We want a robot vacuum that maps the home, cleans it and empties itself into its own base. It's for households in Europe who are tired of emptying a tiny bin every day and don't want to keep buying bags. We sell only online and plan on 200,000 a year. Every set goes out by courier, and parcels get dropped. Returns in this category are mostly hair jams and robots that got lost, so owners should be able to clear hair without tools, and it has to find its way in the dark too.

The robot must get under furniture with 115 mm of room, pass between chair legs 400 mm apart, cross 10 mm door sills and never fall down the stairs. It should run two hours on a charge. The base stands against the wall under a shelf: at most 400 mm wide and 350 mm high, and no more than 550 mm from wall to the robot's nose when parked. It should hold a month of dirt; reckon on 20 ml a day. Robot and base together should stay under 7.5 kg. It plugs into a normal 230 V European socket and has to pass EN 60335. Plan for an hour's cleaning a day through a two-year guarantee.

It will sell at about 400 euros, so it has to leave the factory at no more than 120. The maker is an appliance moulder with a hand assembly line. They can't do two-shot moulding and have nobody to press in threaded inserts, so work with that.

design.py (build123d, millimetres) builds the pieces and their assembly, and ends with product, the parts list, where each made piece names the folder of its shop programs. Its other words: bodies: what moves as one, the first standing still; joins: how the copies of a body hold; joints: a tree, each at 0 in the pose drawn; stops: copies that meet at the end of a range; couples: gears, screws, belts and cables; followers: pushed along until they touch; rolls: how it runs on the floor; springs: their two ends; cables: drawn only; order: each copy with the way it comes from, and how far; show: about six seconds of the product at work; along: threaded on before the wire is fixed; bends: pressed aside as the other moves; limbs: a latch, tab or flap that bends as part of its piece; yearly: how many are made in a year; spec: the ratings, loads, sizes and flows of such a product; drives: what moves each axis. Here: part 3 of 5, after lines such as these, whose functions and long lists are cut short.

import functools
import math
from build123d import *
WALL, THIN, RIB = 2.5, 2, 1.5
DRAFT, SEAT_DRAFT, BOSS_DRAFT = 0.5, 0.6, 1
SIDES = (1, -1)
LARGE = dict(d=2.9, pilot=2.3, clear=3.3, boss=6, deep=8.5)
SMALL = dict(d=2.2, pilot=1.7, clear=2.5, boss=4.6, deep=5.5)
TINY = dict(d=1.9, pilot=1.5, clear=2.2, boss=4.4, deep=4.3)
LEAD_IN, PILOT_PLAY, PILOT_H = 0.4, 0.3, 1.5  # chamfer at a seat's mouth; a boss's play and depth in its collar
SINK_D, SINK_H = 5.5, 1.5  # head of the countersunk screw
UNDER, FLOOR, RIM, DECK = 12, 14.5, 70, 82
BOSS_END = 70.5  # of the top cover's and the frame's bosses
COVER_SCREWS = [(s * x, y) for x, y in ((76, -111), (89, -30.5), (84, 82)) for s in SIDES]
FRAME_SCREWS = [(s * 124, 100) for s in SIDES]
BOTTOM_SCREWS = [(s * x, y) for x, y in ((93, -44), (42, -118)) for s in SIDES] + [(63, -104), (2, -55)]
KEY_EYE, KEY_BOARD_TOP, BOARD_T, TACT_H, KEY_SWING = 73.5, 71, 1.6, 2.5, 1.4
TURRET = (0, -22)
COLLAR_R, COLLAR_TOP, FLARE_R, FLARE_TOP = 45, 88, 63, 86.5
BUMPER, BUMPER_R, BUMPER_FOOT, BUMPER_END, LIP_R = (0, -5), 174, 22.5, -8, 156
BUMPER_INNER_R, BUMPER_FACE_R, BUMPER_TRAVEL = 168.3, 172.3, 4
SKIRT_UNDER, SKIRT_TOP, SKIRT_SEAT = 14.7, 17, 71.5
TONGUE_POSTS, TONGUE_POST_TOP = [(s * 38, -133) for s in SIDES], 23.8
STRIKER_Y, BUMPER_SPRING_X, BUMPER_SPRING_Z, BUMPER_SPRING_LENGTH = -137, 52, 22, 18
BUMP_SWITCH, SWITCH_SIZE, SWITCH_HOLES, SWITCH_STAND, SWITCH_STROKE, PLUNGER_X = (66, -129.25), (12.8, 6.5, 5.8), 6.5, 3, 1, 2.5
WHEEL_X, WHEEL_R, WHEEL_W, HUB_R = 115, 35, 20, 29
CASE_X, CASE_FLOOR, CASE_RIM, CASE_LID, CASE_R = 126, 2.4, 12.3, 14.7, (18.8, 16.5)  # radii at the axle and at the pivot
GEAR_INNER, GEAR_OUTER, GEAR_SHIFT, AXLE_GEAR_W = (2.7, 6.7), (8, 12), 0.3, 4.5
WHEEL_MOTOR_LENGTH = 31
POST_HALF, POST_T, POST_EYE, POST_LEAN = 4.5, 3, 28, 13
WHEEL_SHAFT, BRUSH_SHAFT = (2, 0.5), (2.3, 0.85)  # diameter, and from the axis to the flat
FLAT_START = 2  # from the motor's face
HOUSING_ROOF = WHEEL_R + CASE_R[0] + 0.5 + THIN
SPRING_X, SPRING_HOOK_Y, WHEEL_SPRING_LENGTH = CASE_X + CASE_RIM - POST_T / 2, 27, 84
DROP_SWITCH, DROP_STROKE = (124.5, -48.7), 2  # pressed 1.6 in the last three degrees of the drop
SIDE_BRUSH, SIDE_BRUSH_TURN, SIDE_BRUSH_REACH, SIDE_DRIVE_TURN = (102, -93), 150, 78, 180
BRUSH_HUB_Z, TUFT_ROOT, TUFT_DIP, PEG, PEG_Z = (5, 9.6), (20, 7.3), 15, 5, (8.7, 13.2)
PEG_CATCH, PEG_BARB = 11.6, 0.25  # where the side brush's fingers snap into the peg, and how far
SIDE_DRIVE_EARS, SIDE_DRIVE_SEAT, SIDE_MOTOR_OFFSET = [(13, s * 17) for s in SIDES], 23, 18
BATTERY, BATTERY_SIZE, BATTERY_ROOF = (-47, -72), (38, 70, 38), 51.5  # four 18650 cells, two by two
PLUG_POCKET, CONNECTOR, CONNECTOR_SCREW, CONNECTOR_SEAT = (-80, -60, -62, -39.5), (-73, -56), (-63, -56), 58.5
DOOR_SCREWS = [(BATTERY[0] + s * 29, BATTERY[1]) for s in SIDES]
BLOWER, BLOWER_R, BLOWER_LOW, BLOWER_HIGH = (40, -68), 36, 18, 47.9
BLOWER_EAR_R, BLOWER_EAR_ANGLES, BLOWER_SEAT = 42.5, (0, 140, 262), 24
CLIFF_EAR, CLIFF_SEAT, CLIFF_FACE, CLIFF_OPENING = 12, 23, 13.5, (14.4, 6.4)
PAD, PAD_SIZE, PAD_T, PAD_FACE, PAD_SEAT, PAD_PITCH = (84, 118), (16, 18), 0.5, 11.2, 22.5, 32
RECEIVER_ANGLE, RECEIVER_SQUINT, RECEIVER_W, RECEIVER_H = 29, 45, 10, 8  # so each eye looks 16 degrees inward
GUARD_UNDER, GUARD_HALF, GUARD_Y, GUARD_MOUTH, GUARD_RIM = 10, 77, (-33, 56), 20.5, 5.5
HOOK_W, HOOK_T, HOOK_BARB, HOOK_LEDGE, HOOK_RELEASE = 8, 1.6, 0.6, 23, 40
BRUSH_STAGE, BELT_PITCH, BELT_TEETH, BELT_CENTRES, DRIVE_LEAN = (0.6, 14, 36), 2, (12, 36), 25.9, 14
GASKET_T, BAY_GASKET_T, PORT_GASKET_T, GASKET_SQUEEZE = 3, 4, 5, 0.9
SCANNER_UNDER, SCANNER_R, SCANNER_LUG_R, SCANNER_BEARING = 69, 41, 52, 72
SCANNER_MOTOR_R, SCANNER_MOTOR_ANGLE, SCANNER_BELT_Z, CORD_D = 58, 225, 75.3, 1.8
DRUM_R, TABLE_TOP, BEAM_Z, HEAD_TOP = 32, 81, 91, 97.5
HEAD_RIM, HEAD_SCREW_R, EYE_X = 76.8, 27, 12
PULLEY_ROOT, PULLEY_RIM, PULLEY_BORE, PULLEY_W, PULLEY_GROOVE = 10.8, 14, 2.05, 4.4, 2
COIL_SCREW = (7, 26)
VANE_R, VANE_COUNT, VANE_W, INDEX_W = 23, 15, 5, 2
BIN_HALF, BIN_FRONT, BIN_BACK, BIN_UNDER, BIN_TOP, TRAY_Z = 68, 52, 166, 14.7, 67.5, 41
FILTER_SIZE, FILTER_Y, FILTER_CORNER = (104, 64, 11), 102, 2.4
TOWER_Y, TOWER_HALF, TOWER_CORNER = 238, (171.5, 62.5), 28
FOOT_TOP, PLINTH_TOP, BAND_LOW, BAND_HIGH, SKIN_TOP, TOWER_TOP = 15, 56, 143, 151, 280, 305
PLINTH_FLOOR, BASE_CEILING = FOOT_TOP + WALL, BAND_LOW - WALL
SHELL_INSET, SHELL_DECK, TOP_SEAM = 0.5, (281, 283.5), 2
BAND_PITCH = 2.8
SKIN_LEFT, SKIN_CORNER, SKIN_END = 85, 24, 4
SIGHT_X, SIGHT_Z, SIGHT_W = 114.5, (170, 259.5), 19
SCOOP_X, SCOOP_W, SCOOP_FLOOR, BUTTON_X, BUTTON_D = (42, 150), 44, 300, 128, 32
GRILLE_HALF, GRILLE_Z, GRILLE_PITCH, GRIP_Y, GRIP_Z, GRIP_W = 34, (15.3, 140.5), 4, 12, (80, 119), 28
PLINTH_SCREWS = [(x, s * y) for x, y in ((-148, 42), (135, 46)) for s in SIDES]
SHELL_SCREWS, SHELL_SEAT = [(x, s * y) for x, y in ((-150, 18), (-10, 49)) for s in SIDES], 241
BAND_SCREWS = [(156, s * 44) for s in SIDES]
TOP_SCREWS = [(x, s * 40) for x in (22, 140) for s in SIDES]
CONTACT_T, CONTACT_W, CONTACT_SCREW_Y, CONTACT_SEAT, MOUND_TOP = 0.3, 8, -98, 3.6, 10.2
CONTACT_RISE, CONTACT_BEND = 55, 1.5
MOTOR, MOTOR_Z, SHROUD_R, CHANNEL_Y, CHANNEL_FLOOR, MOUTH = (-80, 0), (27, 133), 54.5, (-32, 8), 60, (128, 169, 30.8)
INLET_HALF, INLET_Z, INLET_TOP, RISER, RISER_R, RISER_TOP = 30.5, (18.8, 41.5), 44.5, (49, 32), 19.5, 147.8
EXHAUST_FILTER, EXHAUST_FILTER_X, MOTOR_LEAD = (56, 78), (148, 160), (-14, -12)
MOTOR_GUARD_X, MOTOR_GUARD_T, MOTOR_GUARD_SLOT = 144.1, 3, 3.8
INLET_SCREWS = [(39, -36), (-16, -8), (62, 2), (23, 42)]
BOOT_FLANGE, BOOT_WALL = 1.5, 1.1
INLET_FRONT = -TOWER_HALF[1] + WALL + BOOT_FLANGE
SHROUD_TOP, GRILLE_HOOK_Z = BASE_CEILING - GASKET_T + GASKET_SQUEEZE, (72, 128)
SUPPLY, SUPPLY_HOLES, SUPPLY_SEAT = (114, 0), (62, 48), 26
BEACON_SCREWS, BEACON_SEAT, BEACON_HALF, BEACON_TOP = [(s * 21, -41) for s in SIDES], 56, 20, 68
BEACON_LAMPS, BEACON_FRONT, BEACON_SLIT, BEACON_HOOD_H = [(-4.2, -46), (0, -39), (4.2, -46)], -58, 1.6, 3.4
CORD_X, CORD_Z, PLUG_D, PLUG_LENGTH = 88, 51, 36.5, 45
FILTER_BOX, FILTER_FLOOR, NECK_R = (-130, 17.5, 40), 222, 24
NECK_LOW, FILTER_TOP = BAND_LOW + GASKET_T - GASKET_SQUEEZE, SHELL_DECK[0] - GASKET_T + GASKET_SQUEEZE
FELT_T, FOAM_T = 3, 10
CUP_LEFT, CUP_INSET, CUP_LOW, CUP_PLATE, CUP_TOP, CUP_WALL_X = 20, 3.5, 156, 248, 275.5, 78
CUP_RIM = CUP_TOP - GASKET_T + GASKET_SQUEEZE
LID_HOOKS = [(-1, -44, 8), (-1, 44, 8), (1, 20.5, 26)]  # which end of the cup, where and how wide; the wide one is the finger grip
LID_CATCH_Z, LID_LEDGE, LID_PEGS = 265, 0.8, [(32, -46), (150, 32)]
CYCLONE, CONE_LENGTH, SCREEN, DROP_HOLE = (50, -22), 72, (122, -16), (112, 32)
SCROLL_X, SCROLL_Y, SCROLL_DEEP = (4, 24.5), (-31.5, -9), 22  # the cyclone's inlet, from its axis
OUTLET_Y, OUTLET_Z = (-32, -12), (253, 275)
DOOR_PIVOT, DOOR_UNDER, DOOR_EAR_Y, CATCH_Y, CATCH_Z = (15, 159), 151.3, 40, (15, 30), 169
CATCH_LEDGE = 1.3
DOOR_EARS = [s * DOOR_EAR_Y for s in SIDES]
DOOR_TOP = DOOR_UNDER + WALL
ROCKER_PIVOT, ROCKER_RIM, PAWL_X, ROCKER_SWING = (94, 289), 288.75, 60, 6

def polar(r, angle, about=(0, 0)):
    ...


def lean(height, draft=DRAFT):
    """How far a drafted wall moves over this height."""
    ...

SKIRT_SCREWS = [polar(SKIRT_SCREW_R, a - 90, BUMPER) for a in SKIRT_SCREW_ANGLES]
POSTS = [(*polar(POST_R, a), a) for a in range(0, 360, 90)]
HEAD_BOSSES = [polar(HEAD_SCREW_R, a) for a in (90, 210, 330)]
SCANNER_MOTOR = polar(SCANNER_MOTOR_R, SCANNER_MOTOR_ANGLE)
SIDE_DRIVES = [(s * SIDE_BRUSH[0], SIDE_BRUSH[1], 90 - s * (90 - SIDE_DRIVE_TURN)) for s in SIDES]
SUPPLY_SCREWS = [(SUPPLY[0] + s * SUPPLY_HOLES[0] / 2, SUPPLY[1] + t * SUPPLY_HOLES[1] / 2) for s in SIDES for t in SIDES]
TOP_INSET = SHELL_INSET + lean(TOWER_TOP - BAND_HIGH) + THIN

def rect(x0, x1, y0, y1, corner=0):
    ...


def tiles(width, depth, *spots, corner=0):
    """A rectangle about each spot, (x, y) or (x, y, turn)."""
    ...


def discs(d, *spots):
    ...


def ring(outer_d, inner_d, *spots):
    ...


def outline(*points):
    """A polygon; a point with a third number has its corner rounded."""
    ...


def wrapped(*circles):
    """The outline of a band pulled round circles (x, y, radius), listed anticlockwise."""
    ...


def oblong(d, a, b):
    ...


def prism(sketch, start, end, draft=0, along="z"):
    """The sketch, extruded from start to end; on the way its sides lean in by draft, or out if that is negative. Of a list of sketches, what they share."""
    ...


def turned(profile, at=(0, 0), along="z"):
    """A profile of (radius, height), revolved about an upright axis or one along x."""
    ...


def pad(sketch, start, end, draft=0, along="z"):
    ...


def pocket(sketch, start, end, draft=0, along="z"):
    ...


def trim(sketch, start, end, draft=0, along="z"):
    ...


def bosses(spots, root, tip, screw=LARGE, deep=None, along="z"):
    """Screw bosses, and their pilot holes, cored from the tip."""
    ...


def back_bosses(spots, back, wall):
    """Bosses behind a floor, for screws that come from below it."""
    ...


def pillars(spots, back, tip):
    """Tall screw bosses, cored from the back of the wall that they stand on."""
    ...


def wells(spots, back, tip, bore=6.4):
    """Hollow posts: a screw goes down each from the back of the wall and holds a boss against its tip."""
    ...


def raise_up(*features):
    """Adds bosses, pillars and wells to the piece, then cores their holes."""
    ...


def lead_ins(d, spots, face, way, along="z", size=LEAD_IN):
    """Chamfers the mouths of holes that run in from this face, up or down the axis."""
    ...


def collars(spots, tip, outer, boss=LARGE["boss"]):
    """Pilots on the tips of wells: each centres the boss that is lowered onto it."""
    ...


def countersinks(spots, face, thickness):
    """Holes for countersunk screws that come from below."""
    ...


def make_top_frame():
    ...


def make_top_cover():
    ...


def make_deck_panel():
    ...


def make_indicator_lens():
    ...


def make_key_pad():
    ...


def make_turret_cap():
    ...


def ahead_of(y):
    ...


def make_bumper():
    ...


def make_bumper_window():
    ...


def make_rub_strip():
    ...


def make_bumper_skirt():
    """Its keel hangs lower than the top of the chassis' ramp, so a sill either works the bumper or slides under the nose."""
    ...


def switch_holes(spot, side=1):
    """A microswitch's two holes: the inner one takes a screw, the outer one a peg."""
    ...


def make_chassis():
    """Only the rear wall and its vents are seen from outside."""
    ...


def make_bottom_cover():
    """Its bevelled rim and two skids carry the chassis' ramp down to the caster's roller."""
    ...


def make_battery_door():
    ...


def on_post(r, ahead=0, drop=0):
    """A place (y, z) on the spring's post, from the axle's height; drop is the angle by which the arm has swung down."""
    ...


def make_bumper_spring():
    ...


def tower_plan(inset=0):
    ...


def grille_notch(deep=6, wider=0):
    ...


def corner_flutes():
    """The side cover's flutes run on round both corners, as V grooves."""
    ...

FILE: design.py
def make_lower_housing():
    with BuildPart() as housing:
        pad(tower_plan(), PLINTH_TOP, BAND_LOW, DRAFT)
        pocket(tower_plan(WALL), PLINTH_TOP, BASE_CEILING, DRAFT)
        pocket(grille_notch(), BASE_CEILING, PLINTH_TOP, -DRAFT)
        add([prism(flute, PLINTH_TOP, BAND_LOW, -DRAFT) for flute in corner_flutes()], mode=Mode.SUBTRACT)
        pocket(rect(-BEACON_HALF, BEACON_HALF, -70, -55), BEACON_TOP, PLINTH_TOP, -DRAFT)
        pad(ring(2 * NECK_R + 4.4, 2 * NECK_R + 0.4, MOTOR), BAND_LOW, NECK_LOW + 4, DRAFT)
        pad(rect(CUP_LEFT, 126, 53.5, 55.5) + rect(CUP_LEFT, 126, -55.5, -53.5), BAND_LOW, BAND_HIGH, 1)  # the bin's rails
        pad(discs(2 * RISER_R + 3.4, RISER), BAND_LOW, RISER_TOP, DRAFT)  # collar round the riser
        with BuildSketch(mode=Mode.PRIVATE) as holes:
            add(discs(2 * NECK_R - 6, MOTOR) - tiles(60, THIN, (*MOTOR, 0), (*MOTOR, 90)) - ring(22, 18, MOTOR))
            add(discs(SMALL["clear"], *BAND_SCREWS))
        pocket(holes.sketch, BASE_CEILING, BAND_LOW)
        pocket(discs(4.6, *BAND_SCREWS), BASE_CEILING, BASE_CEILING + 0.8)
        pocket(discs(2 * RISER_R - 1.2, RISER), BASE_CEILING, RISER_TOP, DRAFT)
        raise_up(bosses(PLINTH_SCREWS, BASE_CEILING, BASE_CEILING - 9),
                 wells(SHELL_SCREWS, BASE_CEILING, SHELL_SEAT, 9.6))
        near, far = SHELL_SCREWS[::3]
        collars([near, far], SHELL_SEAT, 11, 7)
        toward_near = math.degrees(math.atan2(near[1] - far[1], near[0] - far[0]))
        pocket(oblong(7.1 + PILOT_PLAY, *[polar(s * PILOT_PLAY, toward_near, far) for s in SIDES]), SHELL_SEAT, SHELL_SEAT + PILOT_H)  # the far pilot is a slot
    return housing.part


def make_band():
    path = tower_plan(0.1).wire()
    count = 2 * round(path.length / BAND_PITCH)
    spots = [(path.position_at(k / count), path.tangent_at(k / count)) for k in range(count)]
    outward = lambda p, t: Vector(t.Y, -t.X) * math.copysign(1, p.X * t.Y - p.Y * t.X)
    flutes = outline(*[tuple(p + outward(p, t) * (0.6 if k % 2 else 0))[:2] for k, (p, t) in enumerate(spots)])
    with BuildPart() as band:
        pad(flutes, BAND_LOW, BAND_HIGH, 7)
        pocket(tower_plan(2.6), BAND_LOW, BAND_HIGH - THIN, 7)
        pocket(rect(-163, 146, -56, 56, 20), BAND_HIGH - THIN, BAND_HIGH)
        raise_up(bosses(BAND_SCREWS, BAND_HIGH - THIN, BAND_LOW, SMALL))
    return band.part


def upper_body(inset, top):
    return prism(tower_plan(SHELL_INSET + inset), BAND_HIGH, top, DRAFT)


def skin_outline(grow):
    """The bin's skin, seen from the front."""
    return outline((SKIN_LEFT - grow - lean(SKIN_TOP - 140, 0.6), 140), (200, 140), (200, SKIN_TOP + grow), (SKIN_LEFT - grow, SKIN_TOP + grow, SKIN_CORNER + grow))


def filter_box_plan(inset):
    left, right, half = FILTER_BOX
    return rect(left + inset, right - inset, -half + inset, half - inset, 8 - inset)


def filter_hatch(inset=0):
    return rect(FILTER_BOX[0] + 4.5 + inset, TOP_SEAM - 6 - inset, -FILTER_BOX[2] + 4.5 + inset, FILTER_BOX[2] - 4.5 - inset, 5 - inset)


def make_upper_shell():
    low, high = SHELL_DECK
    x, z = ROCKER_PIVOT
    with BuildPart() as shell:
        add(upper_body(0, TOWER_TOP))
        add(upper_body(WALL, low), mode=Mode.SUBTRACT)
        pocket(tower_plan(TOP_INSET), TOWER_TOP, high, DRAFT)
        pocket(skin_outline(0.4), -70, -50, along="y")  # the bin's way out
        pocket(rect(141, 200, -80, 80), SKIN_TOP + 0.4, BAND_HIGH, -DRAFT)
        pocket(rect(160, 180, SKIN_END - 4, SKIN_END + 4), SKIN_TOP, SKIN_TOP + 1.6)  # notch at the skin's end
        pad(filter_box_plan(THIN + 0.3) - filter_box_plan(THIN + 0.3 + RIB), low, FILTER_TOP - 3, DRAFT)
        pad(tiles(130, RIB, (95, 28), (95, -28)), low, CUP_TOP + THIN + 0.2, DRAFT)  # hold the bin down on the riser's gasket
        pocket(filter_hatch() + rect(PAWL_X - 1.5, PAWL_X + 3.4, -9, 9), low, high)  # the pawl bears on this edge under a hard pull
        countersinks(TOP_SCREWS, low, WALL)
        raise_up(pillars(SHELL_SCREWS, high, SHELL_SEAT))
        pad(tiles(8, 5.4, (x, 12.2), (x, -12.2)), high, z + 1.5, 1)  # the rocker's bearings
        pocket(oblong(3.2, (x, z), (x, z + 5)), -13.2, 13.2, along="y")
        pad(discs(3.4, (BUTTON_X, 0)), high, high + 3, 3)
    return shell.part


def top_panel(x0, x1):
    """Half of the tower's top, on a rim that stands on the shell's deck."""
    plan = lambda inset: tower_plan(TOP_INSET + 0.3 + inset) & rect(x0 + inset, x1 - inset, -80, 80)
    pad(plan(0), TOWER_TOP, TOWER_TOP - WALL)
    pad(plan(0.6) - plan(2.6), TOWER_TOP - WALL, SHELL_DECK[1], DRAFT)


def make_filter_lid():
    with BuildPart() as lid:
        top_panel(-200, TOP_SEAM - 0.3)
        pad(filter_hatch(1.9) - filter_hatch(3.9), TOWER_TOP - WALL, SHELL_DECK[0] - 0.5, DRAFT)  # plug
        pocket(tiles(30, 24, (MOTOR[0], TOWER_HALF[1] - 5), corner=4), SHELL_DECK[1], TOWER_TOP, -DRAFT)  # finger notch at the back
    return lid.part


def make_lid_seal():
    with BuildPart() as seal:
        pad(filter_hatch(-GASKET_SQUEEZE) - filter_hatch(GASKET_T - GASKET_SQUEEZE), 0, GASKET_T)
    return seal.part


def make_top_panel():
    scoop = lambda grow: oblong(SCOOP_W + 2 * grow, (SCOOP_X[0] + SCOOP_W / 2, 0), (SCOOP_X[1] - SCOOP_W / 2, 0))
    x, z = ROCKER_PIVOT
    with BuildPart() as panel:
        top_panel(TOP_SEAM + 0.3, 200)
        pad(scoop(1), TOWER_TOP - WALL, SCOOP_FLOOR - THIN, 25)
        pocket(scoop(0), TOWER_TOP, SCOOP_FLOOR, 25)
        pocket(discs(BUTTON_D + 3.5, (BUTTON_X, 0)), SCOOP_FLOOR - THIN, SCOOP_FLOOR)
        pad(tiles(7, THIN, (x, 11), (x, -11)), SCOOP_FLOOR - THIN, z + 1.6, 1)  # keepers over the rocker's pin
        raise_up(bosses(TOP_SCREWS, TOWER_TOP - WALL, SHELL_DECK[1], deep=18))
    return panel.part


def rocker_room():
    return prism(discs(BUTTON_D - 2 * THIN, (BUTTON_X, 0)) + rect(PAWL_X + 3, BUTTON_X - 8, -7, 7), ROCKER_RIM, ROCKER_PIVOT[1] + 2.5, 1)


def make_release_rocker():
    x, z = ROCKER_PIVOT
    rim, top = ROCKER_RIM, SCOOP_FLOOR + 2
    with BuildPart() as rocker:
        pad(discs(BUTTON_D, (BUTTON_X, 0)), rim, top, 1)
        fillet(rocker.edges().group_by(Axis.Z)[-1], 1.5)
        pad(rect(PAWL_X - 4, BUTTON_X - 10, -9, 9), rim, z + 4.5, 1)  # lever
        add(rocker_room(), mode=Mode.SUBTRACT)
        pad(tiles(8, THIN, (x, 8), (x, -8)), rim, z - 3.5, 1)  # cheeks
        pocket(discs(BUTTON_D - 2 * THIN - 0.3, (BUTTON_X, 0)), z + 2.5, top - THIN, 1)
        pocket(rect(PAWL_X - 2, PAWL_X + 0.5, -7, 7), rim, z + 2.5, 1)
        pad(rect(PAWL_X - 4, PAWL_X - 2, -7, 7), rim, SHELL_DECK[1], 1)  # rest
        pad(rect(PAWL_X + 0.5, PAWL_X + 3, -7, 7), rim, CUP_TOP + WALL, DRAFT)  # pawl
        pad(discs(3.4, (BUTTON_X, 0)), top - THIN, top - 5, 3)
        pocket(discs(2.95, (x, z)), -10, 10, along="y")
    return rocker.part


def sight_plan(grow=0):
    return oblong(SIGHT_W + 2 * grow, (SIGHT_X, SIGHT_Z[0] + SIGHT_W / 2), (SIGHT_X, SIGHT_Z[1] - SIGHT_W / 2))


def make_bin_skin():
    with BuildPart() as skin:
        add(upper_body(0, SKIN_TOP + 1))
        add(upper_body(CUP_INSET - SHELL_INSET, SKIN_TOP + 1), mode=Mode.SUBTRACT)
        trim(skin_outline(-0.4) & rect(0, 200, DOOR_UNDER, 300), -70, 70, along="y")
        trim(rect(0, 200, -80, SKIN_END), BAND_HIGH, SKIN_TOP, DRAFT)
        pocket(sight_plan(0.15), -70, -50, along="y")
    return skin.part


def make_fill_window():
    """Built flat on its back; the bezel stands a little over the pane."""
    with BuildPart() as window:
        pad(sight_plan(), 0, 3, 1)
        pocket(sight_plan(-1.3), 3, 1.8, 35)
    return window.part


def make_side_cover():
    x, (low, high) = TOWER_HALF[0], GRILLE_Z
    grip = lambda grow: oblong(GRIP_W + 2 * grow, (GRIP_Y, GRIP_Z[0] + GRIP_W / 2), (GRIP_Y, GRIP_Z[1] - GRIP_W / 2))
    flutes = [(k - 7.5) * GRILLE_PITCH for k in range(16)]
    with BuildPart() as cover:
        pad(rect(-GRILLE_HALF, GRILLE_HALF, low, high - 0.2), x - WALL, x, along="x")
        pocket(tiles(1.8, high - low - 4, *[(y, (low + high) / 2) for y in flutes]) - grip(2.5), x - 1, x, along="x")
        pocket(tiles(1.8, 20, *[(y, z) for y in flutes[1:-1] for z in (75, 99, 123)]) - grip(4.5), x - WALL, x, along="x")  # exhaust slots
        pad(grip(THIN), x - WALL, x - 8, 3, "x")
        pocket(grip(0), x, x - 6, 3, "x")
        pad(ring(GRIP_W + 1, GRIP_W - 4, (GRIP_Y, GRIP_Z[1] - GRIP_W / 2)), x - 6, x, 1, "x")
        pad(tiles(40, 1.4, (0, CHANNEL_FLOOR + 3.2), (0, high - 1.4)), x - WALL, EXHAUST_FILTER_X[1] + GASKET_T, DRAFT, "x")  # ribs that hold the filter
        for z, s in [(z, s) for z in GRILLE_HOOK_Z for s in SIDES]:  # snap hooks, whose barbs slope at 45 degrees to let go
            face, catch = MOUTH[2] + 0.9 - lean(SHROUD_TOP - z), MOUTH[1] - 15 + lean(SHROUD_TOP - z)
            pocket(rect(s * (face + 0.2), s * (face - 2), z - HOOK_W / 2 - 0.5, z + HOOK_W / 2 + 0.5), x - WALL, x, along="x")
            hook = [(x - WALL, face + 0.2), (catch + 0.05, face), (catch - 0.75, face - 0.8), (catch - 3.7, face + 0.5), (catch - 3.7, face + HOOK_T - 0.2), (x - WALL, face + HOOK_T + 0.3)]
            add(prism(outline(*[(u, s * v) for u, v in hook]), z - HOOK_W, z + HOOK_W) & prism(tiles(80, HOOK_W, (0, z)), x - WALL, catch - 5, 1, "x"))
    return cover.part


# Base: air way
def inlet_plan(inset, front):
    half, r = INLET_HALF + 1.5 - inset, RISER_R + 2 - inset
    x, y = RISER
    return outline((-half, front), (half, front), (half, -32, 20 + inset), (x + r, y - 12, 25 - inset), (x + r, y + r, r - 0.5), (x - 12, y + r, 20 - inset), (-half, -36 - inset * 0.3, 20 - inset))


def make_inlet_duct():
    """A trough, which the plinth's floor closes, and the riser to the bin."""
    with BuildPart() as duct:
        pad(inlet_plan(0, INLET_FRONT), PLINTH_FLOOR, INLET_TOP, DRAFT)
        pad(discs(2 * RISER_R, RISER), INLET_TOP, RISER_TOP, DRAFT)
        for spot in INLET_SCREWS:
            pad(oblong(7, spot, (spot[0] + (20 - spot[0]) * 0.3, spot[1] + (-5 - spot[1]) * 0.3)), PLINTH_FLOOR, PLINTH_FLOOR + THIN)
        pocket(inlet_plan(THIN, INLET_FRONT - 5), PLINTH_FLOOR, INLET_TOP - THIN, DRAFT)
        pocket(discs(2 * RISER_R - 4, RISER), INLET_TOP - THIN, RISER_TOP, DRAFT)
        raise_up(back_bosses(INLET_SCREWS, PLINTH_FLOOR, 0), bosses(BEACON_SCREWS, INLET_TOP, BEACON_SEAT, deep=11))
    return duct.part


def boot_body(inset):
    low, high = INLET_Z
    pleats = [(0, 0), (0, BOOT_FLANGE + WALL + 0.8), (2.6, 7), (0.8, 9), (3, 11), (2.4, TOWER_Y + INLET_FRONT - BIN_BACK + 0.25)]  # how far each stands out, and where
    mouth = lambda grow: rect(-INLET_HALF - grow, INLET_HALF + grow, low - grow, high + grow, 4 + grow)
    return Solid.make_loft([(Plane.XY.offset(z) * mouth(grow - inset)).wire() for grow, z in pleats], ruled=True)


def make_inlet_boot():
    """Along z from the back of its flange to the lip, which the robot's bin presses; y up."""
    with BuildPart() as boot:
        add(boot_body(0))
        pad(rect(-INLET_HALF - 3, INLET_HALF + 3, PLINTH_FLOOR + 0.1, INLET_TOP + 1, 2), 0, BOOT_FLANGE + 0.4)
        add(boot_body(BOOT_WALL), mode=Mode.SUBTRACT)
    return boot.part


def channel_plan(inset):
    (near, far), (start, end, half) = CHANNEL_Y, MOUTH
    end += 5 * bool(inset)
    return outline((MOTOR[0], near + inset), (start - 14, near + inset), (start, -half + inset), (end, -half + inset), (end, half - inset), (start - 2 + inset * 0.5, half - inset), (start - 36 + inset * 0.3, far - inset), (MOTOR[0], far - inset))


def make_motor_shroud():
    """A cup round the motor, and the channel to the exhaust filter; the lower housing's deck closes both, on a foam tape."""
    with BuildPart() as shroud:
        pad(discs(2 * SHROUD_R, MOTOR), SHROUD_TOP, PLINTH_FLOOR, DRAFT)
        pad(channel_plan(0), SHROUD_TOP, CHANNEL_FLOOR, DRAFT)
        pocket(discs(2 * (SHROUD_R - THIN), MOTOR), SHROUD_TOP, PLINTH_FLOOR + THIN, DRAFT)
        pocket(channel_plan(THIN), SHROUD_TOP, CHANNEL_FLOOR + THIN, DRAFT)
        pad(ring(44, 40, MOTOR), PLINTH_FLOOR + THIN, MOTOR_Z[0] + 6, DRAFT)  # seat of the lower mount
        slot = MOTOR_GUARD_T + 0.3 + RIB
        pad(tiles(RIB, 6, *[(MOTOR_GUARD_X + t * slot / 2, s * (MOUTH[2] - 4)) for s in SIDES for t in SIDES]), SHROUD_TOP, CHANNEL_FLOOR + THIN, -DRAFT)  # slots for the motor's guard, and stops for the filter
        pad(tiles(3, 2.4, *[(MOUTH[1] - 13.5, s * (MOUTH[2] - 0.4)) for s in SIDES]), SHROUD_TOP, GRILLE_HOOK_Z[0] - 6, DRAFT)  # catches for the side cover
        pocket(discs(5.4, MOTOR_LEAD), CHANNEL_FLOOR, CHANNEL_FLOOR + THIN)  # for the grommet of the motor's leads
    return shroud.part


def make_motor_guard():
    """Keeps fingers from the mains motor while the exhaust filter is out. It tapers like the shroud's slots, and the deck shuts it in."""
    low, high = CHANNEL_FLOOR + THIN, BASE_CEILING - 0.3
    with BuildPart() as guard:
        pad(tiles(MOTOR_GUARD_T, 2 * (MOUTH[2] - THIN - 0.3), (MOTOR_GUARD_X, 0)), high, low, DRAFT)
        pocket(tiles(MOTOR_GUARD_SLOT, 21, *[((k - 3.5) * (MOTOR_GUARD_SLOT + THIN), (low + high) / 2 + 24 * row) for k in range(8) for row in (-1, 0, 1)]), MOTOR_GUARD_X - 2, MOTOR_GUARD_X + 2, along="x")
    return guard.part


def shroud_tape():
    """It sticks to the lower housing's deck, since nothing sticks to the shroud's polypropylene."""
    plan = lambda inset: discs(2 * (SHROUD_R - inset), MOTOR) + channel_plan(inset)
    with BuildPart() as tape:
        pad((plan(-THIN) - plan(THIN)) & rect(-200, MOUTH[1] - 4, -80, 80), BASE_CEILING - GASKET_T, BASE_CEILING)
    return tape.part


def make_exhaust_seal():
    """On the exhaust filter's face, a little larger than the channel. Flat as cut: x along the tower's y, y up."""
    low, high = CHANNEL_FLOOR + THIN, BASE_CEILING
    half = lambda z: MOUTH[2] - THIN - lean(SHROUD_TOP - z)
    frame = lambda grow: outline(*[(s * (half(z) + grow), z + up * grow, 1) for s, z, up in ((-1, low, -1), (1, low, -1), (1, high, 1), (-1, high, 1))])
    with BuildPart() as seal:
        pad(frame(GASKET_SQUEEZE) - frame(GASKET_SQUEEZE - 3.5), 0, GASKET_T)
    return seal.part


def make_upper_mount():
    """Seals the fan's inlet to the deck, and centres the motor in the shroud."""
    gap = BASE_CEILING - MOTOR_Z[1] + 1.3
    with BuildPart() as mount:
        add(turned([(22, 0), (43.1, 0), (43.1, -8), (SHROUD_R - THIN + 0.1, -8), (SHROUD_R - THIN + 0.2, -3), (48, -3), (47.5, 3), (28, 3), (27, gap), (22, gap)]))
    return mount.part


def make_lower_mount():
    gap = MOTOR_Z[0] - PLINTH_FLOOR - THIN + 0.5
    with BuildPart() as mount:
        add(turned([(8, 0), (14.9, 0), (14.9, 6), (20.1, 6), (20.1, -gap), (14, -gap), (13, -4), (8, -4)]))
    return mount.part


def make_filter_housing():
    with BuildPart() as housing:
        pad(filter_box_plan(0), FILTER_TOP, FILTER_FLOOR - THIN, DRAFT)
        pad(discs(2 * NECK_R, MOTOR), NECK_LOW, FILTER_FLOOR - THIN, -DRAFT)
        pocket(filter_box_plan(THIN), FILTER_TOP, FILTER_FLOOR, DRAFT)
        pocket(discs(2 * (NECK_R - THIN), MOTOR), NECK_LOW, FILTER_FLOOR, -DRAFT)
        pad(tiles(RIB, 56, *[(x, 0) for x in (-118, -108, -50, -34, -18, -2)]) - tiles(400, 24), FILTER_FLOOR, FILTER_FLOOR + 6, DRAFT)  # ribs under the filter
        pocket(rect(*OUTLET_Y, *OUTLET_Z, 2), FILTER_BOX[1] - 4, FILTER_BOX[1] + 1, along="x")
    return housing.part


def make_neck_gasket():
    with BuildPart() as gasket:
        pad(ring(2 * NECK_R + 0.2, 2 * (NECK_R - GASKET_T)), 0, GASKET_T)
    return gasket.part


def make_rim_gasket():
    with BuildPart() as gasket:
        pad(filter_box_plan(-1) - filter_box_plan(THIN + 0.2), 0, GASKET_T)
    return gasket.part


def filter_sheet(thickness):
    with BuildPart() as sheet:
        pad(filter_box_plan(THIN), 0, thickness)
    return sheet.part


def make_felt_filter():
    return filter_sheet(FELT_T)


def make_foam_filter():
    return filter_sheet(FOAM_T)


def make_outlet_gasket():
    """Flat as cut: x along the tower's y, y up."""
    with BuildPart() as gasket:
        pad(rect(OUTLET_Y[0] - 4, OUTLET_Y[1] + 4, OUTLET_Z[0] - 4, OUTLET_Z[1] + 4, 3) - rect(*OUTLET_Y, *OUTLET_Z, 2), 0, PORT_GASKET_T)
    return gasket.part


def make_riser_gasket():
    with BuildPart() as gasket:
        pad(ring(42.8, 32), 0, PORT_GASKET_T)
    return gasket.part


def cup_plan(z, inset=0):
    """The base bin's outline at this height; it follows the shell's draft."""
    inset += lean(z - BAND_HIGH)
    x, y, corner = TOWER_HALF[0] - CUP_INSET - inset, TOWER_HALF[1] - CUP_INSET - inset, TOWER_CORNER - CUP_INSET - inset
    left = CUP_LEFT + inset
    return outline((left, -y, 8 - inset), (x, -y, corner), (x, y, corner), (left, y, 8 - inset))


def scroll_mouth(about=(0, 0)):
    """Where the air drops through the cup's plate into the cyclone's inlet."""
    (x0, x1), (y0, _), (x, y) = SCROLL_X, SCROLL_Y, about
    return rect(x + x0, x + x1, y + y0, y + y0 + 9) + rect(x + x1 - 9, x + x1, y + y0, y + y0 + 17)


def sight_opening():
    """Behind the fill window, which is welded over it."""
    return oblong(SIGHT_W - 5, (SIGHT_X, SIGHT_Z[0] + SIGHT_W / 2), (SIGHT_X, CUP_PLATE - SIGHT_W / 2))


def on_cup_wall(end, *points):
    """A section, seen along y, from points (how far out from the cup's left or right wall, z)."""
    slant = lean(LID_CATCH_Z - BAND_HIGH)
    wall = CUP_LEFT + slant if end < 0 else TOWER_HALF[0] - CUP_INSET - slant
    return outline(*[(wall + end * out, z) for out, z in points])


def make_dirt_cup():
    """Under the plate: riser, cyclone chamber and coarse chamber. Over it, ribs lead the air from one to the next; with the lid off, all these ways lie open."""
    (x, z), plate_top = DOOR_PIVOT, CUP_PLATE + WALL
    right = TOWER_HALF[0] - CUP_INSET
    with BuildPart() as cup:
        pad(cup_plan(CUP_LOW), CUP_LOW, CUP_RIM, DRAFT)
        pocket(cup_plan(CUP_LOW, WALL), CUP_LOW, CUP_PLATE, DRAFT)
        pocket(cup_plan(CUP_RIM, THIN), CUP_RIM, plate_top, DRAFT)
        pad(rect(CUP_WALL_X - 0.8, CUP_WALL_X + 0.8, -56.9, 56.9), CUP_LOW, CUP_PLATE, -DRAFT)
        pad(discs(2 * RISER_R - 2, RISER), CUP_LOW, CUP_PLATE, -DRAFT)
        pad(ring(48.4, 45.3, CYCLONE) - rect(CYCLONE[0] - 2, CUP_WALL_X, -60, CYCLONE[1] + SCROLL_Y[1] + 2) + ring(49.4, 46.3, SCREEN), CUP_PLATE, CUP_PLATE - 1.5)  # seats of cyclone and screen
        pad(discs(22, CYCLONE), CUP_PLATE, CUP_PLATE - 26, DRAFT)  # vortex finder
        ribs = rect(CUP_LEFT + 2, right - 2, 7.2, 8.8) + rect(CUP_LEFT + 2, CYCLONE[0] + 12.5, OUTLET_Y[0] - 2.6, OUTLET_Y[1] + 2.6) - rect(0, CYCLONE[0] + 10.9, OUTLET_Y[0] - 1, OUTLET_Y[1] + 1)
        pad(ribs, CUP_RIM, plate_top, -DRAFT)
        pad(oblong(40.2, RISER, DROP_HOLE) - oblong(37, RISER, DROP_HOLE), CUP_RIM, plate_top, -DRAFT)  # leads the dirt from riser to drop hole, past no dead corner
        pad(ring(6.6, 3.4, *LID_PEGS), CUP_RIM, plate_top, -DRAFT)  # sockets for the lid's pegs
        lead_ins(3.4, LID_PEGS, CUP_RIM, -1)
        for end, y, width in LID_HOOKS:  # ledges for the lid's hooks
            pad(on_cup_wall(end, (-1, LID_CATCH_Z), (LID_LEDGE, LID_CATCH_Z), (LID_LEDGE - 0.05, LID_CATCH_Z + 1), (-0.1, LID_CATCH_Z + 2.8), (-1, LID_CATCH_Z + 2.8)), y - width / 2, y + width / 2, along="y")
        pocket(discs(2 * RISER_R - 6, RISER), CUP_LOW, plate_top, -DRAFT)
        pocket(discs(18.4, CYCLONE), plate_top, CUP_PLATE - 26, DRAFT)
        pocket(discs(36, DROP_HOLE, SCREEN) + scroll_mouth(CYCLONE), CUP_PLATE, plate_top)
        pocket(sight_opening(), -70, -50, along="y")
        pocket(rect(CUP_LEFT - 1, CUP_LEFT + 4, *OUTLET_Y), CUP_RIM, OUTLET_Z[0] + 0.5, DRAFT)
        pad(tiles(11, 3.4, *[(x + 2, y) for y in DOOR_EARS]), CUP_LOW, z + 3.5, DRAFT)  # the door's hinge
        pocket(discs(2.95, (x, z)), -50, 50, along="y")
        pad(rect(right - 1, right + CATCH_LEDGE, *CATCH_Y), CUP_LOW, CATCH_Z, DRAFT)  # ledge for the door's catch
    return cup.part


def make_cup_lid():
    """Its finger grip hooks under a ledge of the cup, and two hooks snap over ledges at the other end; two pegs take the pull."""
    top, face, catch = CUP_TOP + THIN, LID_LEDGE + 0.2, LID_CATCH_Z - 0.05
    hook = [(face + 0.2, CUP_TOP), (3, CUP_TOP), (2.9, catch + 3), (1.8, catch - 3), (face, catch - 3), (0.25, catch - 0.6), (0.25, catch), (face, catch)]
    with BuildPart() as lid:
        pad(cup_plan(CUP_TOP, 0.3), CUP_TOP, top)
        pad(outline((PAWL_X - 6.5, top), (PAWL_X + 0.3, top), (PAWL_X - 0.5, top + 2.9), (PAWL_X - 1.5, top + 2.9)), -7, 7, along="y")  # the pawl's catch, with its ramp
        for end, y, width in LID_HOOKS:
            head = SKIN_TOP - 0.4 if end > 0 else top
            add(prism(on_cup_wall(end, (-2, CUP_TOP), (3, CUP_TOP), (2.9, head), (-1.9, head)), y - width, y + width, along="y") & prism(tiles(400, width + 5, (0, y)), CUP_TOP, head, 1))
            add(prism(on_cup_wall(end, (-0.3, CUP_TOP), (face + 0.2, CUP_TOP), (face + 0.3, head), (-0.4, head)), y - width, y + width, along="y") & prism(tiles(400, width + 1, (0, y)), CUP_TOP, head, -1), mode=Mode.SUBTRACT)
            add(prism(on_cup_wall(end, *hook), y - width, y + width, along="y") & prism(tiles(400, width, (0, y)), CUP_TOP, catch - 3, DRAFT))
        pad(discs(3.2, *LID_PEGS), CUP_TOP, CUP_RIM - 4, 1)
    return lid.part


def make_cup_gasket():
    """On the lid's underside; the cup's rim and ribs press into it."""
    with BuildPart() as gasket:
        pad(cup_plan(CUP_TOP, 0.3) - discs(3.4, *LID_PEGS), 0, GASKET_T)
    return gasket.part


def make_cyclone():
    """A barrel and cone; a trough, which the cup's plate closes, leads the air in along the tangent."""
    (x0, x1), (y0, y1), wall = SCROLL_X, SCROLL_Y, 1.6
    with BuildPart() as cone:
        add(turned([(0, 0), (22.5, 0), (22.1, -24), (9.5, -CONE_LENGTH), (0, -CONE_LENGTH)]))
        pad(rect(x0 - wall, x1 + wall, y0 - wall, y1 + wall), 0, -SCROLL_DEEP - wall, DRAFT)
        add(turned([(0, 0), (20.9, 0), (20.5, -24), (7.8, -CONE_LENGTH), (0, -CONE_LENGTH)]), mode=Mode.SUBTRACT)
        pocket(scroll_mouth() + rect(0, x1, -20, y1), 0, -SCROLL_DEEP, DRAFT)
    return cone.part


def screen_room():
    return turned([(0, 0), (19, 0), (10.6, -54.4), (0, -54.4)])


def make_screen():
    with BuildPart() as screen:
        add(turned([(0, -56), (12, -56), (20.5, -1.6), (23, -1.6), (23, 0), (0, 0)]))
        add(screen_room(), mode=Mode.SUBTRACT)
        with PolarLocations(15.5, 16):
            pocket(tiles(13.6, 2.3), -56, -6, SEAT_DRAFT)
    return screen.part


def door_ramp(edge):
    """Lifts the door's leading edge onto the riser's gasket as the bin slides in."""
    return outline((edge - 1, DOOR_UNDER), (edge + 4, DOOR_UNDER), (edge - 1, DOOR_UNDER + 2.2))


def make_cup_door():
    (x, z), right = DOOR_PIVOT, TOWER_HALF[0] - CUP_INSET
    tab = right + CATCH_LEDGE + 0.15
    with BuildPart() as door:
        pad(cup_plan(CUP_LOW, 0.2) + rect(right - 4, tab + 1.8, CATCH_Y[0] - 2.5, CATCH_Y[1] + 2.5) - discs(2 * RISER_R - 6, RISER), DOOR_UNDER, DOOR_TOP)
        ears = [y - math.copysign(3.6, y) for y in DOOR_EARS]
        pocket(door_ramp(CUP_LEFT), -70, 70, along="y")
        pad(tiles(13, 3.2, *[(x + 3, y) for y in ears]), DOOR_UNDER, DOOR_TOP)
        pocket(door_ramp(x - 3.5), -70, 70, along="y")
        pad(tiles(7, 3.2, *[(x, y) for y in ears]), DOOR_TOP, z + 3.5, DRAFT)
        pocket(discs(3.2, (x, z)), -50, 50, along="y")
        catch = outline((tab + 0.2, DOOR_TOP), (tab + 1.8, DOOR_TOP), (tab + 1.3, CATCH_Z + 4), (tab + 0.5, CATCH_Z + 4), (tab - CATCH_LEDGE, CATCH_Z), (tab, CATCH_Z))
        add(prism(catch, 0, 40, along="y") & prism(rect(150, 180, *CATCH_Y), DOOR_TOP, 175, DRAFT))
        pocket(rect(tab - 1.9, tab + 0.2, CATCH_Y[0] - 0.5, CATCH_Y[1] + 0.5), DOOR_UNDER, DOOR_TOP)
    return door.part


def make_door_gasket():
    with BuildPart() as gasket:
        pad(cup_plan(CUP_LOW, 0.3) - discs(2 * RISER_R - 6, RISER), 0, GASKET_T)
    return gasket.part


def make_beacon_window():
    """A pane in the housing's notch, with a flange behind the wall at each side."""
    face = -TOWER_HALF[1]
    with BuildPart() as window:
        pad(rect(-BEACON_HALF + 0.1, BEACON_HALF - 0.1, face, face + WALL + 0.3) + rect(-BEACON_HALF - 3, BEACON_HALF + 3, face + WALL + 0.2, face + WALL + 1.8), PLINTH_TOP, BEACON_TOP - 0.1)
        pocket(rect(-BEACON_HALF + 1.7, BEACON_HALF - 1.7, face + 1.6, face + WALL + 1.8), PLINTH_TOP, BEACON_TOP)
    return window.part


def make_beacon_hood():
    """Stands on the beacon board. The middle lamp shines through a slit, 2.5 degrees each way; vanes keep each side lamp to its own side."""
    (side_x, _), (_, lamp_y), front = BEACON_LAMPS[2], BEACON_LAMPS[1], BEACON_FRONT + 0.2
    lane, wall, back = 1.6, 1.2, lamp_y + 1.2
    vanes = rect(-lane - wall, lane + wall, front, back + wall) + rect(0.6 - side_x, side_x - 0.6, front, front + wall) - rect(-lane, lane, front + wall, back) - tiles(BEACON_SLIT, 4, (0, front))
    with BuildPart() as shade:
        pad(rect(-2 * side_x, 2 * side_x, front, back + wall) + oblong(7, *BEACON_SCREWS), BEACON_HOOD_H, BEACON_HOOD_H + RIB)
        pad(discs(7, *BEACON_SCREWS), BEACON_HOOD_H, 0, 1)
        pad(vanes, BEACON_HOOD_H, 0.1, DRAFT)
        pocket(discs(LARGE["clear"], *BEACON_SCREWS), BEACON_HOOD_H + RIB, 0, -DRAFT)
    return shade.part


def contact_path():
    """The leaf's underside, from behind its screw: flat, up through the foot, a crown for the pad and a ramp."""
    low, high = CONTACT_SEAT - CONTACT_T, PAD_FACE + 0.2 - CONTACT_T
    knee = -14
    crown = knee - (high - low) / math.tan(math.radians(CONTACT_RISE))
    return [(4, low), (knee, low), (crown, high), (crown - 6, high), polar(4, 215, (crown - 6, high))]


def make_charge_contact():
    with BuildPart() as contact:
        with BuildSketch(Plane.YZ, mode=Mode.PRIVATE) as section:
            with BuildLine():
                FilletPolyline(*contact_path(), radius=CONTACT_BEND)
                offset(amount=CONTACT_T, side=Side.RIGHT)
            make_face()
        extrude(section.sketch, CONTACT_W / 2, both=True)
        pocket(discs(TINY["clear"]), 0, CONTACT_SEAT + 1)
    return contact.part


# Bought parts, to their outer sizes
def revolved(*profile):
    with BuildPart() as part:
        add(turned(profile))
    return part.part


def tube(outer_d, inner_d, length):
    return revolved((inner_d / 2, 0), (outer_d / 2, 0), (outer_d / 2, length), (inner_d / 2, length))


def pan_screw(d, length, head_d, head_h, point):
    with BuildPart() as screw:
        add(turned([(0, -length), (d / 2 - point * 0.5, -length), (d / 2, point - length), (d / 2, 0), (head_d / 2, 0), (head_d / 2, head_h * 0.55), (head_d / 3, head_h), (0, head_h)]))
    return screw.part


def tapping_screw(d, length):
    return pan_screw(d, length, round(1.9 * d, 1), 0.83 * d, 0.8 * d)


def sunk_screw():
    r = LARGE["d"] / 2
    return revolved((0, -9.5), (0.3, -9.5), (r, -7.2), (r, -SINK_H), (SINK_D / 2, -0.2), (SINK_D / 2, 0), (0, 0))


def dowel(d, length):
    return revolved((0, 0), (d * 0.4, 0), (d / 2, d / 10), (d / 2, length - d / 10), (d * 0.4, length), (0, length))


def e_clip():
    with BuildPart() as clip:
        pad(ring(7, 3.2) - rect(-1.35, 1.35, 0, 4), 0, 0.6)
    return clip.part


def can_motor(d, length, boss_d, shaft_d, screw_d, screw_centres):
    """Its face at z = 0, with two tapped holes on x."""
    with BuildPart() as can:
        add(turned([(shaft_d / 2 + 0.05, 1.6), (boss_d / 2, 1.6), (boss_d / 2, 0), (d / 2, 0, 0.8), (d / 2, -length), (shaft_d / 2 + 0.05, -length)]))
        pocket(discs(screw_d, (screw_centres / 2, 0), (-screw_centres / 2, 0)), 0, -4.5)
    return can.part


def motor_threads(d, pitch, centres):
    return [{"male": False, "d": d, "pitch": pitch, "from": [s * centres / 2, 0, 0], "to": [s * centres / 2, 0, -4.5]} for s in SIDES]


def wheel_motor():
    with BuildPart() as motor:
        add(can_motor(24.4, WHEEL_MOTOR_LENGTH, 6.4, 2, 3, 17))
        pad(ring(22, 2.2), -WHEEL_MOTOR_LENGTH, -WHEEL_MOTOR_LENGTH - 1.6)  # Hall board
        pad(tiles(9, 3, (0, 9)), -WHEEL_MOTOR_LENGTH - 1.6, -WHEEL_MOTOR_LENGTH - 6)  # its socket
    return motor.part


def wheel_motor_shaft():
    (d, flat), tail = WHEEL_SHAFT, -WHEEL_MOTOR_LENGTH - 2
    with BuildPart() as rotor:
        add(shaft(d, GEAR_INNER[1], tail, flat))
        pad(discs(13), tail, tail - 2.5)  # magnet disc
    return rotor.part


def shaft(d, front, back, flat=None):
    with BuildPart() as rod:
        pad(discs(d), back, front)
        if flat:
            pocket(rect(flat, d, -d, d), FLAT_START, front)
    return rod.part


def side_drive():
    """The peg's axis at the origin, the motor toward +x."""
    with BuildPart() as drive:
        pad(oblong(25, (0, 0), (SIDE_MOTOR_OFFSET, 0)), FLOOR, 28)
        pad(oblong(8, *SIDE_DRIVE_EARS), SIDE_DRIVE_SEAT, SIDE_DRIVE_SEAT + THIN)
        pad(discs(24, (SIDE_MOTOR_OFFSET, 0)), 28, 46)
        pocket(discs(LARGE["clear"], *SIDE_DRIVE_EARS), FLOOR, 30)
        pocket(discs(8.2), FLOOR, 24)
    return drive.part


def side_drive_peg():
    with BuildPart() as peg:
        pad(discs(8), PEG_Z[1], 23.8)
        pad(tiles(PEG, PEG), *PEG_Z)
        tip = PEG / 2 - PEG_BARB
        for s in SIDES:  # grooves for the brush's fingers
            pocket(outline(*[(s * (tip + y), PEG_CATCH + z) for y, z in ((-0.05, 0), (0.35, -0.4), (0.35, 1), (-0.05, 0.5))]), -3, 3, along="x")
    return peg.part


def tuft():
    """A ferrule, and bristles that are set to dip: free, their tips would hang 6 mm below the floor, so their outer half lies on it and fans out."""
    ferrule, r = 10, 1.1
    drop = TUFT_ROOT[1] - r
    stations = [(ferrule, 0, r), (ferrule + drop / math.tan(math.radians(TUFT_DIP)), drop, 2.2), (SIDE_BRUSH_REACH - TUFT_ROOT[0], drop, 3.5)]  # along, down, half width
    with BuildPart() as bristles:
        pad(discs(2.49), 0, ferrule)
        add(Solid.make_loft([(Pos(down, 0, along) * tiles(2 * r, 2 * half, corner=0.9)).wire() for along, down, half in stations], ruled=True))
    return bristles.part

def blower():
    """A scroll with its inlet on top and its outlet toward +x."""
    with BuildPart() as scroll:
        pad(discs(2 * BLOWER_R) + rect(0, BLOWER_R, BLOWER_R - 20, BLOWER_R), BLOWER_LOW + 11, BLOWER_HIGH)
        pad(discs(44), BLOWER_LOW, BLOWER_LOW + 11)
        for a in BLOWER_EAR_ANGLES:
            pad(oblong(10, polar(20, a), polar(BLOWER_EAR_R, a)), BLOWER_SEAT + 1.5, BLOWER_SEAT + 3.5)
        pocket(discs(2 * BLOWER_R - 4) + rect(0, BLOWER_R, BLOWER_R - 18, BLOWER_R - 2), BLOWER_LOW + 13, BLOWER_HIGH - 2)
        pocket(discs(30), BLOWER_HIGH - 2, BLOWER_HIGH)
        pocket(discs(3.1), BLOWER_LOW + 2, BLOWER_LOW + 13)
        pocket(discs(5.4, *[polar(BLOWER_EAR_R, a) for a in BLOWER_EAR_ANGLES]), BLOWER_SEAT, BLOWER_SEAT + 4)
    return scroll.part


def impeller(r, low, high, blades=9):
    pad(discs(2 * r), low, low + 1.5)
    with PolarLocations(r * 0.7, blades):
        pad(tiles(r * 0.62, 1, (0, 0, 40)), low + 1.5, high)


def blower_rotor():
    with BuildPart() as rotor:
        impeller(28, BLOWER_LOW + 14, BLOWER_HIGH - 3)
        pad(discs(3), BLOWER_LOW + 2.2, BLOWER_LOW + 14)
    return rotor.part


def grommet(bore):
    return revolved((bore / 2, 0), (3.8, 0), (3.8, 1.5), (2.7, 1.5), (2.7, 3.5), (3.8, 3.5), (3.8, 4.8), (bore / 2, 4.8))


def flanged_sleeve():
    return revolved((1.55, 0), (2, 0), (2, 4.2), (3.75, 4.2), (3.75, 4.7), (1.55, 4.7))


def vacuum_motor():
    """Through-flow: fan housing on top, then diffuser, open frame, stator and the lower bearing's boss."""
    low, high = MOTOR_Z
    with BuildPart() as motor:
        add(turned([(0, low), (15, low), (15, low + 12), (30, low + 16), (32, high - 34), (44, high - 32), (44, high, 3), (19, high), (19, high - 1.5), (42.5, high - 1.5), (42.5, high - 28), (4.1, high - 28), (4.1, low + 4), (0, low + 4)]))
        pad(tiles(70, 46, corner=8) - discs(9), low + 32, low + 62)
        with PolarLocations(0, 2, start_angle=90):
            pad(rect(20, 41, -6, 6), low + 16, low + 26)  # brush holders
        with PolarLocations(37.5, 8):
            pocket(tiles(7, 16), high - 35, high - 27)
    return motor.part


def vacuum_rotor():
    low, high = MOTOR_Z
    with BuildPart() as rotor:
        impeller(39, high - 16, high - 4)
        pad(discs(8), low + 4.2, high - 16)
    return rotor.part


def battery():
    with BuildPart() as pack:
        pad(tiles(BATTERY_SIZE[0], BATTERY_SIZE[2], (0, BATTERY_SIZE[2] / 2), corner=9), -BATTERY_SIZE[1] / 2, BATTERY_SIZE[1] / 2, along="y")
    return pack.part


def battery_connector():
    """The socket hangs by its ear in the bay's roof; the pack's plug latches in from below."""
    with BuildPart() as connector:
        pad(tiles(10, 8, CONNECTOR), 36, CONNECTOR_SEAT + RIB)
        pad(oblong(6, CONNECTOR, CONNECTOR_SCREW) - discs(SMALL["clear"], CONNECTOR_SCREW), CONNECTOR_SEAT, CONNECTOR_SEAT + RIB)
    return connector.part


def make_battery_pad():
    with BuildPart() as cushion:
        pad(tiles(24, 36, corner=2), 0, THIN)
    return cushion.part


def microswitch():
    """Lying flat, with the bore for its plunger toward -y."""
    width, depth, height = SWITCH_SIZE
    with BuildPart() as switch:
        pad(tiles(width, depth) - discs(2, *switch_holes((0, 0))), -height / 2, height / 2)
        pocket(discs(2.5, (PLUNGER_X, 0)), -depth / 2, SWITCH_STROKE + 2 - depth / 2, along="y")
    return switch.part


def cliff_sensor():
    with BuildPart() as sensor:
        pad(tiles(14, 6, corner=1), CLIFF_FACE, FLOOR)
        pad(tiles(16, 8, corner=1), FLOOR, CLIFF_SEAT + THIN)
        pad(oblong(7, (0, 0), (CLIFF_EAR, 0)) - discs(LARGE["clear"], (CLIFF_EAR, 0)), CLIFF_SEAT, CLIFF_SEAT + THIN)
    return sensor.part


def receiver():
    """Its eye looks to one side; turned over, it serves the other side of the robot."""
    with BuildPart() as unit:
        pad(tiles(RECEIVER_W - 0.2, 3.4) + tiles(RECEIVER_W + 3, 1, (0, 1.9)) + tiles(RECEIVER_W + 3, 5, (0, -4)), -RECEIVER_H / 2, RECEIVER_H / 2)
        add(Pos(1.5, 1, 0) * Rot(0, 0, RECEIVER_SQUINT) * ON_Y * turned([(0, 0), (2.2, 0), (2.2, 4.5, 1.8), (0, 4.5)]))
    return unit.part


def sensor_strip():
    """A flexible circuit with four infrared heads, which look through the bumper's window."""
    r = BUMPER_INNER_R + 0.5 - lean(67 - BUMPER_FOOT)
    with BuildPart() as strip:
        pad(ring(2 * r, 2 * r - 0.6) & ahead_of(-100), 64.5, 69.5)
        with Locations(*[Rot(0, 0, a) for a in (-42, -13, 13, 42)]):
            pad(rect(-6, 6, -r + 0.25, -r + 5), 50, 66)
    return strip.part


def slab(width, depth, height, hole=0):
    with BuildPart() as part:
        pad(tiles(width, depth, corner=2) - discs(hole) if hole else tiles(width, depth, corner=2), 0, height)
    return part.part


def pleated_filter(width, depth, height, pitch=4):
    """A frame round folded media."""
    folds = int((width - 4) / pitch)
    xs = [(k - folds) * (width - 3) / folds / 2 for k in range(2 * folds + 1)]
    zigzag = [(x, 1 if k % 2 else height - 2.5) for k, x in enumerate(xs)]
    with BuildPart() as pack:
        pad(tiles(width, depth, corner=FILTER_CORNER) - tiles(width - 4, depth - 4), 0, height)
        pad(outline(*zigzag, *[(x, z + 1.5) for x, z in zigzag[::-1]]), 1.5 - depth / 2, depth / 2 - 1.5, along="y")
    return pack.part


def range_finder():
    """Its board lies on the turntable and holds the turning coil; laser and lens look toward -y."""
    with BuildPart() as finder:
        pad(discs(2 * DRUM_R - 3) - discs(6, *HEAD_BOSSES), TABLE_TOP, TABLE_TOP + 1.2)
        pad(rect(-18, 18, -22, -6, 2), TABLE_TOP + 1.2, BEAM_Z + 4)
        pad(discs(6.4, *[(s * EYE_X, BEAM_Z) for s in SIDES]), -22, -27, along="y")
        pad(discs(10), TABLE_TOP, SCANNER_BEARING + 1)
    return finder.part


def scanner_coil():
    """The standing coil, the data receiver and the optical gate, on one board."""
    with BuildPart() as coil:
        pad(oblong(22, (0, 0), (0, 24)) - discs(SMALL["clear"], COIL_SCREW), SCANNER_UNDER - 1, SCANNER_UNDER)
        pad(ring(15.7, 11), SCANNER_UNDER, SCANNER_BEARING + 6)
        pad(tiles(2.8, 7.6, (0, VANE_R)), SCANNER_UNDER, SCANNER_BEARING + 4)
        pocket(tiles(4, 2.8, (0, VANE_R)), SCANNER_BEARING + 0.8, SCANNER_BEARING + 4)
    return coil.part


def band_round(a, b, thickness, width):
    with BuildPart() as belt:
        pad(wrapped((*a[:2], a[2] + thickness), (*b[:2], b[2] + thickness)) - wrapped(a, b), 0, width)
    return belt.part


def round_belt():
    path = wrapped((0, 0, DRUM_R + CORD_D / 2), (*SCANNER_MOTOR, (PULLEY_ROOT + CORD_D) / 2 - 0.05)).wire()
    with BuildPart() as belt:
        sweep(Face(Wire.make_circle(CORD_D / 2, Plane(path.position_at(0), z_dir=path.tangent_at(0)))), path)
    return belt.part


def power_supply():
    with BuildPart() as supply:
        pad(tiles(SUPPLY_HOLES[0] + 8, SUPPLY_HOLES[1] + 8, corner=2) - discs(3.2, *[(x - SUPPLY[0], y - SUPPLY[1]) for x, y in SUPPLY_SCREWS]), 0, BOARD_T)
        pad(tiles(22, 22, (0, 6)) + discs(11, (-21, 8), (21, 12)), BOARD_T, 22)  # transformer and capacitors
        pad(tiles(19, 15, (10, -17)) + tiles(18, 7, (-14, -20)) + tiles(6, 14, (30, -4)), BOARD_T, 15)  # relay, fuse and terminals
    return supply.part


def cord_grip():
    with BuildPart() as grip:
        pad(tiles(10, 10) - discs(6), -1.4, 1.4, along="y")
        pad(tiles(14, 14, corner=2) - discs(6), 1.4, 3.5, along="y")
        pad(tiles(14, 14, corner=2) - discs(6), -1.4, -3.5, along="y")
        pad(ring(9, 6), 3.5, 14, along="y")
    return grip.part


def mains_plug():
    """Contour plug CEE 7/17, 16 A: pins 4.8 x 19 on 19 centres."""
    r = PLUG_D / 2
    with BuildPart() as plug:
        add(turned([(0, 0), (r, 0), (r, 17.5), (11, 24), (5, PLUG_LENGTH), (0, PLUG_LENGTH)], (0, r), "x"))
        pad(discs(4.8, (9.5, r), (-9.5, r)), 0, -19, along="x")
    return plug.part


# Places
ON_X, ON_X_BACK = Plane.YZ.location, Plane((0, 0, 0), (0, 1, 0), (-1, 0, 0)).location
ON_Y, ON_Y_BACK = Plane((0, 0, 0), (-1, 0, 0), (0, 1, 0)).location, Plane.XZ.location
FLIP = Rot(180, 0, 0)
BASE, SCANNER = Pos(0, TOWER_Y, 0), Pos(*TURRET, 0)
ARMS = [Pos(s * CASE_X, 0, WHEEL_R) * Rot(0, 90 - 90 * s, 0) for s in SIDES]
SIDE_BRUSHES = [Pos(x, y, 0) * Rot(0, 0, 90 - s * (90 - SIDE_BRUSH_TURN)) for (x, y, _), s in zip(SIDE_DRIVES, SIDES)]
DRIVE_TURN = Rot(0, 0, 90 - DRIVE_LEAN)
SPRING_EYE = (SPRING_X, on_post(POST_EYE)[0] + POST_HALF, WHEEL_R + on_post(POST_EYE)[1])
SPRING_HOOK = (SPRING_X, SPRING_HOOK_Y, SPRING_EYE[2])
DROP_TIP = (DROP_SWITCH[0] + PLUNGER_X, DROP_SWITCH[1] - SWITCH_SIZE[1] / 2 - DROP_STROKE - 0.5)
PLUNGER_TIP = STRIKER_Y + BUMPER_TRAVEL - SWITCH_STROKE
BUMP_Z, DROP_Z = FLOOR + SWITCH_STAND + SWITCH_SIZE[2] / 2, HOUSING_ROOF + SWITCH_STAND + SWITCH_SIZE[2] / 2
PLUG = (-60, 100, 0)


def from_above(spots, z, frame=Pos()):
    return [frame * Pos(p[0], p[1], z) for p in spots]


def from_below(spots, z, frame=Pos()):
    return [frame * Pos(p[0], p[1], z) * FLIP for p in spots]


def across(spots, x, way=ON_X, frame=Pos()):
    return [frame * Pos(x, p[0], p[1]) * way for p in spots]


def on_arms(x, y=0, z=0, way=ON_X):
    return [arm * Pos(x, y, z) * way for arm in ARMS]


def copies(part, places):
    return [place * part for place in places]


if __name__ == "__main__":
    large, small, long_small, tiny, sunk = tapping_screw(2.9, 9.5), tapping_screw(2.2, 6.5), tapping_screw(2.2, 9.5), tapping_screw(1.9, 9.5), sunk_screw()
    assembly = Compound(children=[
        Pos() * make_chassis(),  # Chassis-1
        Pos() * make_top_frame(),  # Top frame-1
        Pos() * make_top_cover(),  # Top cover-1
        Pos() * make_deck_panel(),  # Deck panel-1
        Pos() * make_indicator_lens(),  # Indicator lens-1
        Pos() * make_key_pad(),  # Key pad-1
        SCANNER * make_turret_cap(),  # Turret cap-1
        Pos() * make_bottom_cover(),  # Bottom cover-1
        Pos() * make_battery_door(),  # Battery door-1
        *copies(large, from_below(COVER_SCREWS + FRAME_SCREWS, BOSS_END - THIN)),  # Cover screw
        *copies(sunk, from_below(BOTTOM_SCREWS, GUARD_UNDER)),  # Bottom screw
        *copies(sunk, from_below(DOOR_SCREWS, GUARD_UNDER)),  # Door screw
        *copies(long_small, from_below(POSTS, COLLAR_TOP - THIN, SCANNER)),  # Turret screw
        Pos() * make_bumper(),  # Bumper-1
        Pos() * make_bumper_window(),  # Bumper window-1
        Pos() * make_rub_strip(),  # Rub strip-1
        Pos() * make_bumper_skirt(),  # Bumper skirt-1
        Pos(*BUMPER, 0) * sensor_strip(),  # Bumper sensor strip-1
        *copies(large, from_below(SKIRT_SCREWS, SKIRT_SEAT - THIN)),  # Skirt screw
        *copies(tube(9, 3.2, 0.8), from_above(TONGUE_POSTS, TONGUE_POST_TOP)),  # Tongue washer
        *copies(large, from_above(TONGUE_POSTS, TONGUE_POST_TOP + 0.8)),  # Tongue screw
        *copies(make_bumper_spring(), [Pos(s * BUMPER_SPRING_X, STRIKER_Y, BUMPER_SPRING_Z) * ON_Y for s in SIDES]),  # Bumper spring
        *copies(microswitch(), [Pos(s * BUMP_SWITCH[0], BUMP_SWITCH[1], BUMP_Z) * Rot(0, 90 - 90 * s, 0) for s in SIDES]),  # Bump switch
        *copies(shaft(2.4, 3.5, 0), [Pos(s * (BUMP_SWITCH[0] + PLUNGER_X), PLUNGER_TIP, BUMP_Z) * ON_Y for s in SIDES]),  # Bump switch plunger
        *copies(tiny, from_above([switch_holes((s * BUMP_SWITCH[0], BUMP_SWITCH[1]), s)[0] for s in SIDES], BUMP_Z + SWITCH_SIZE[2] / 2)),  # Bump switch screw
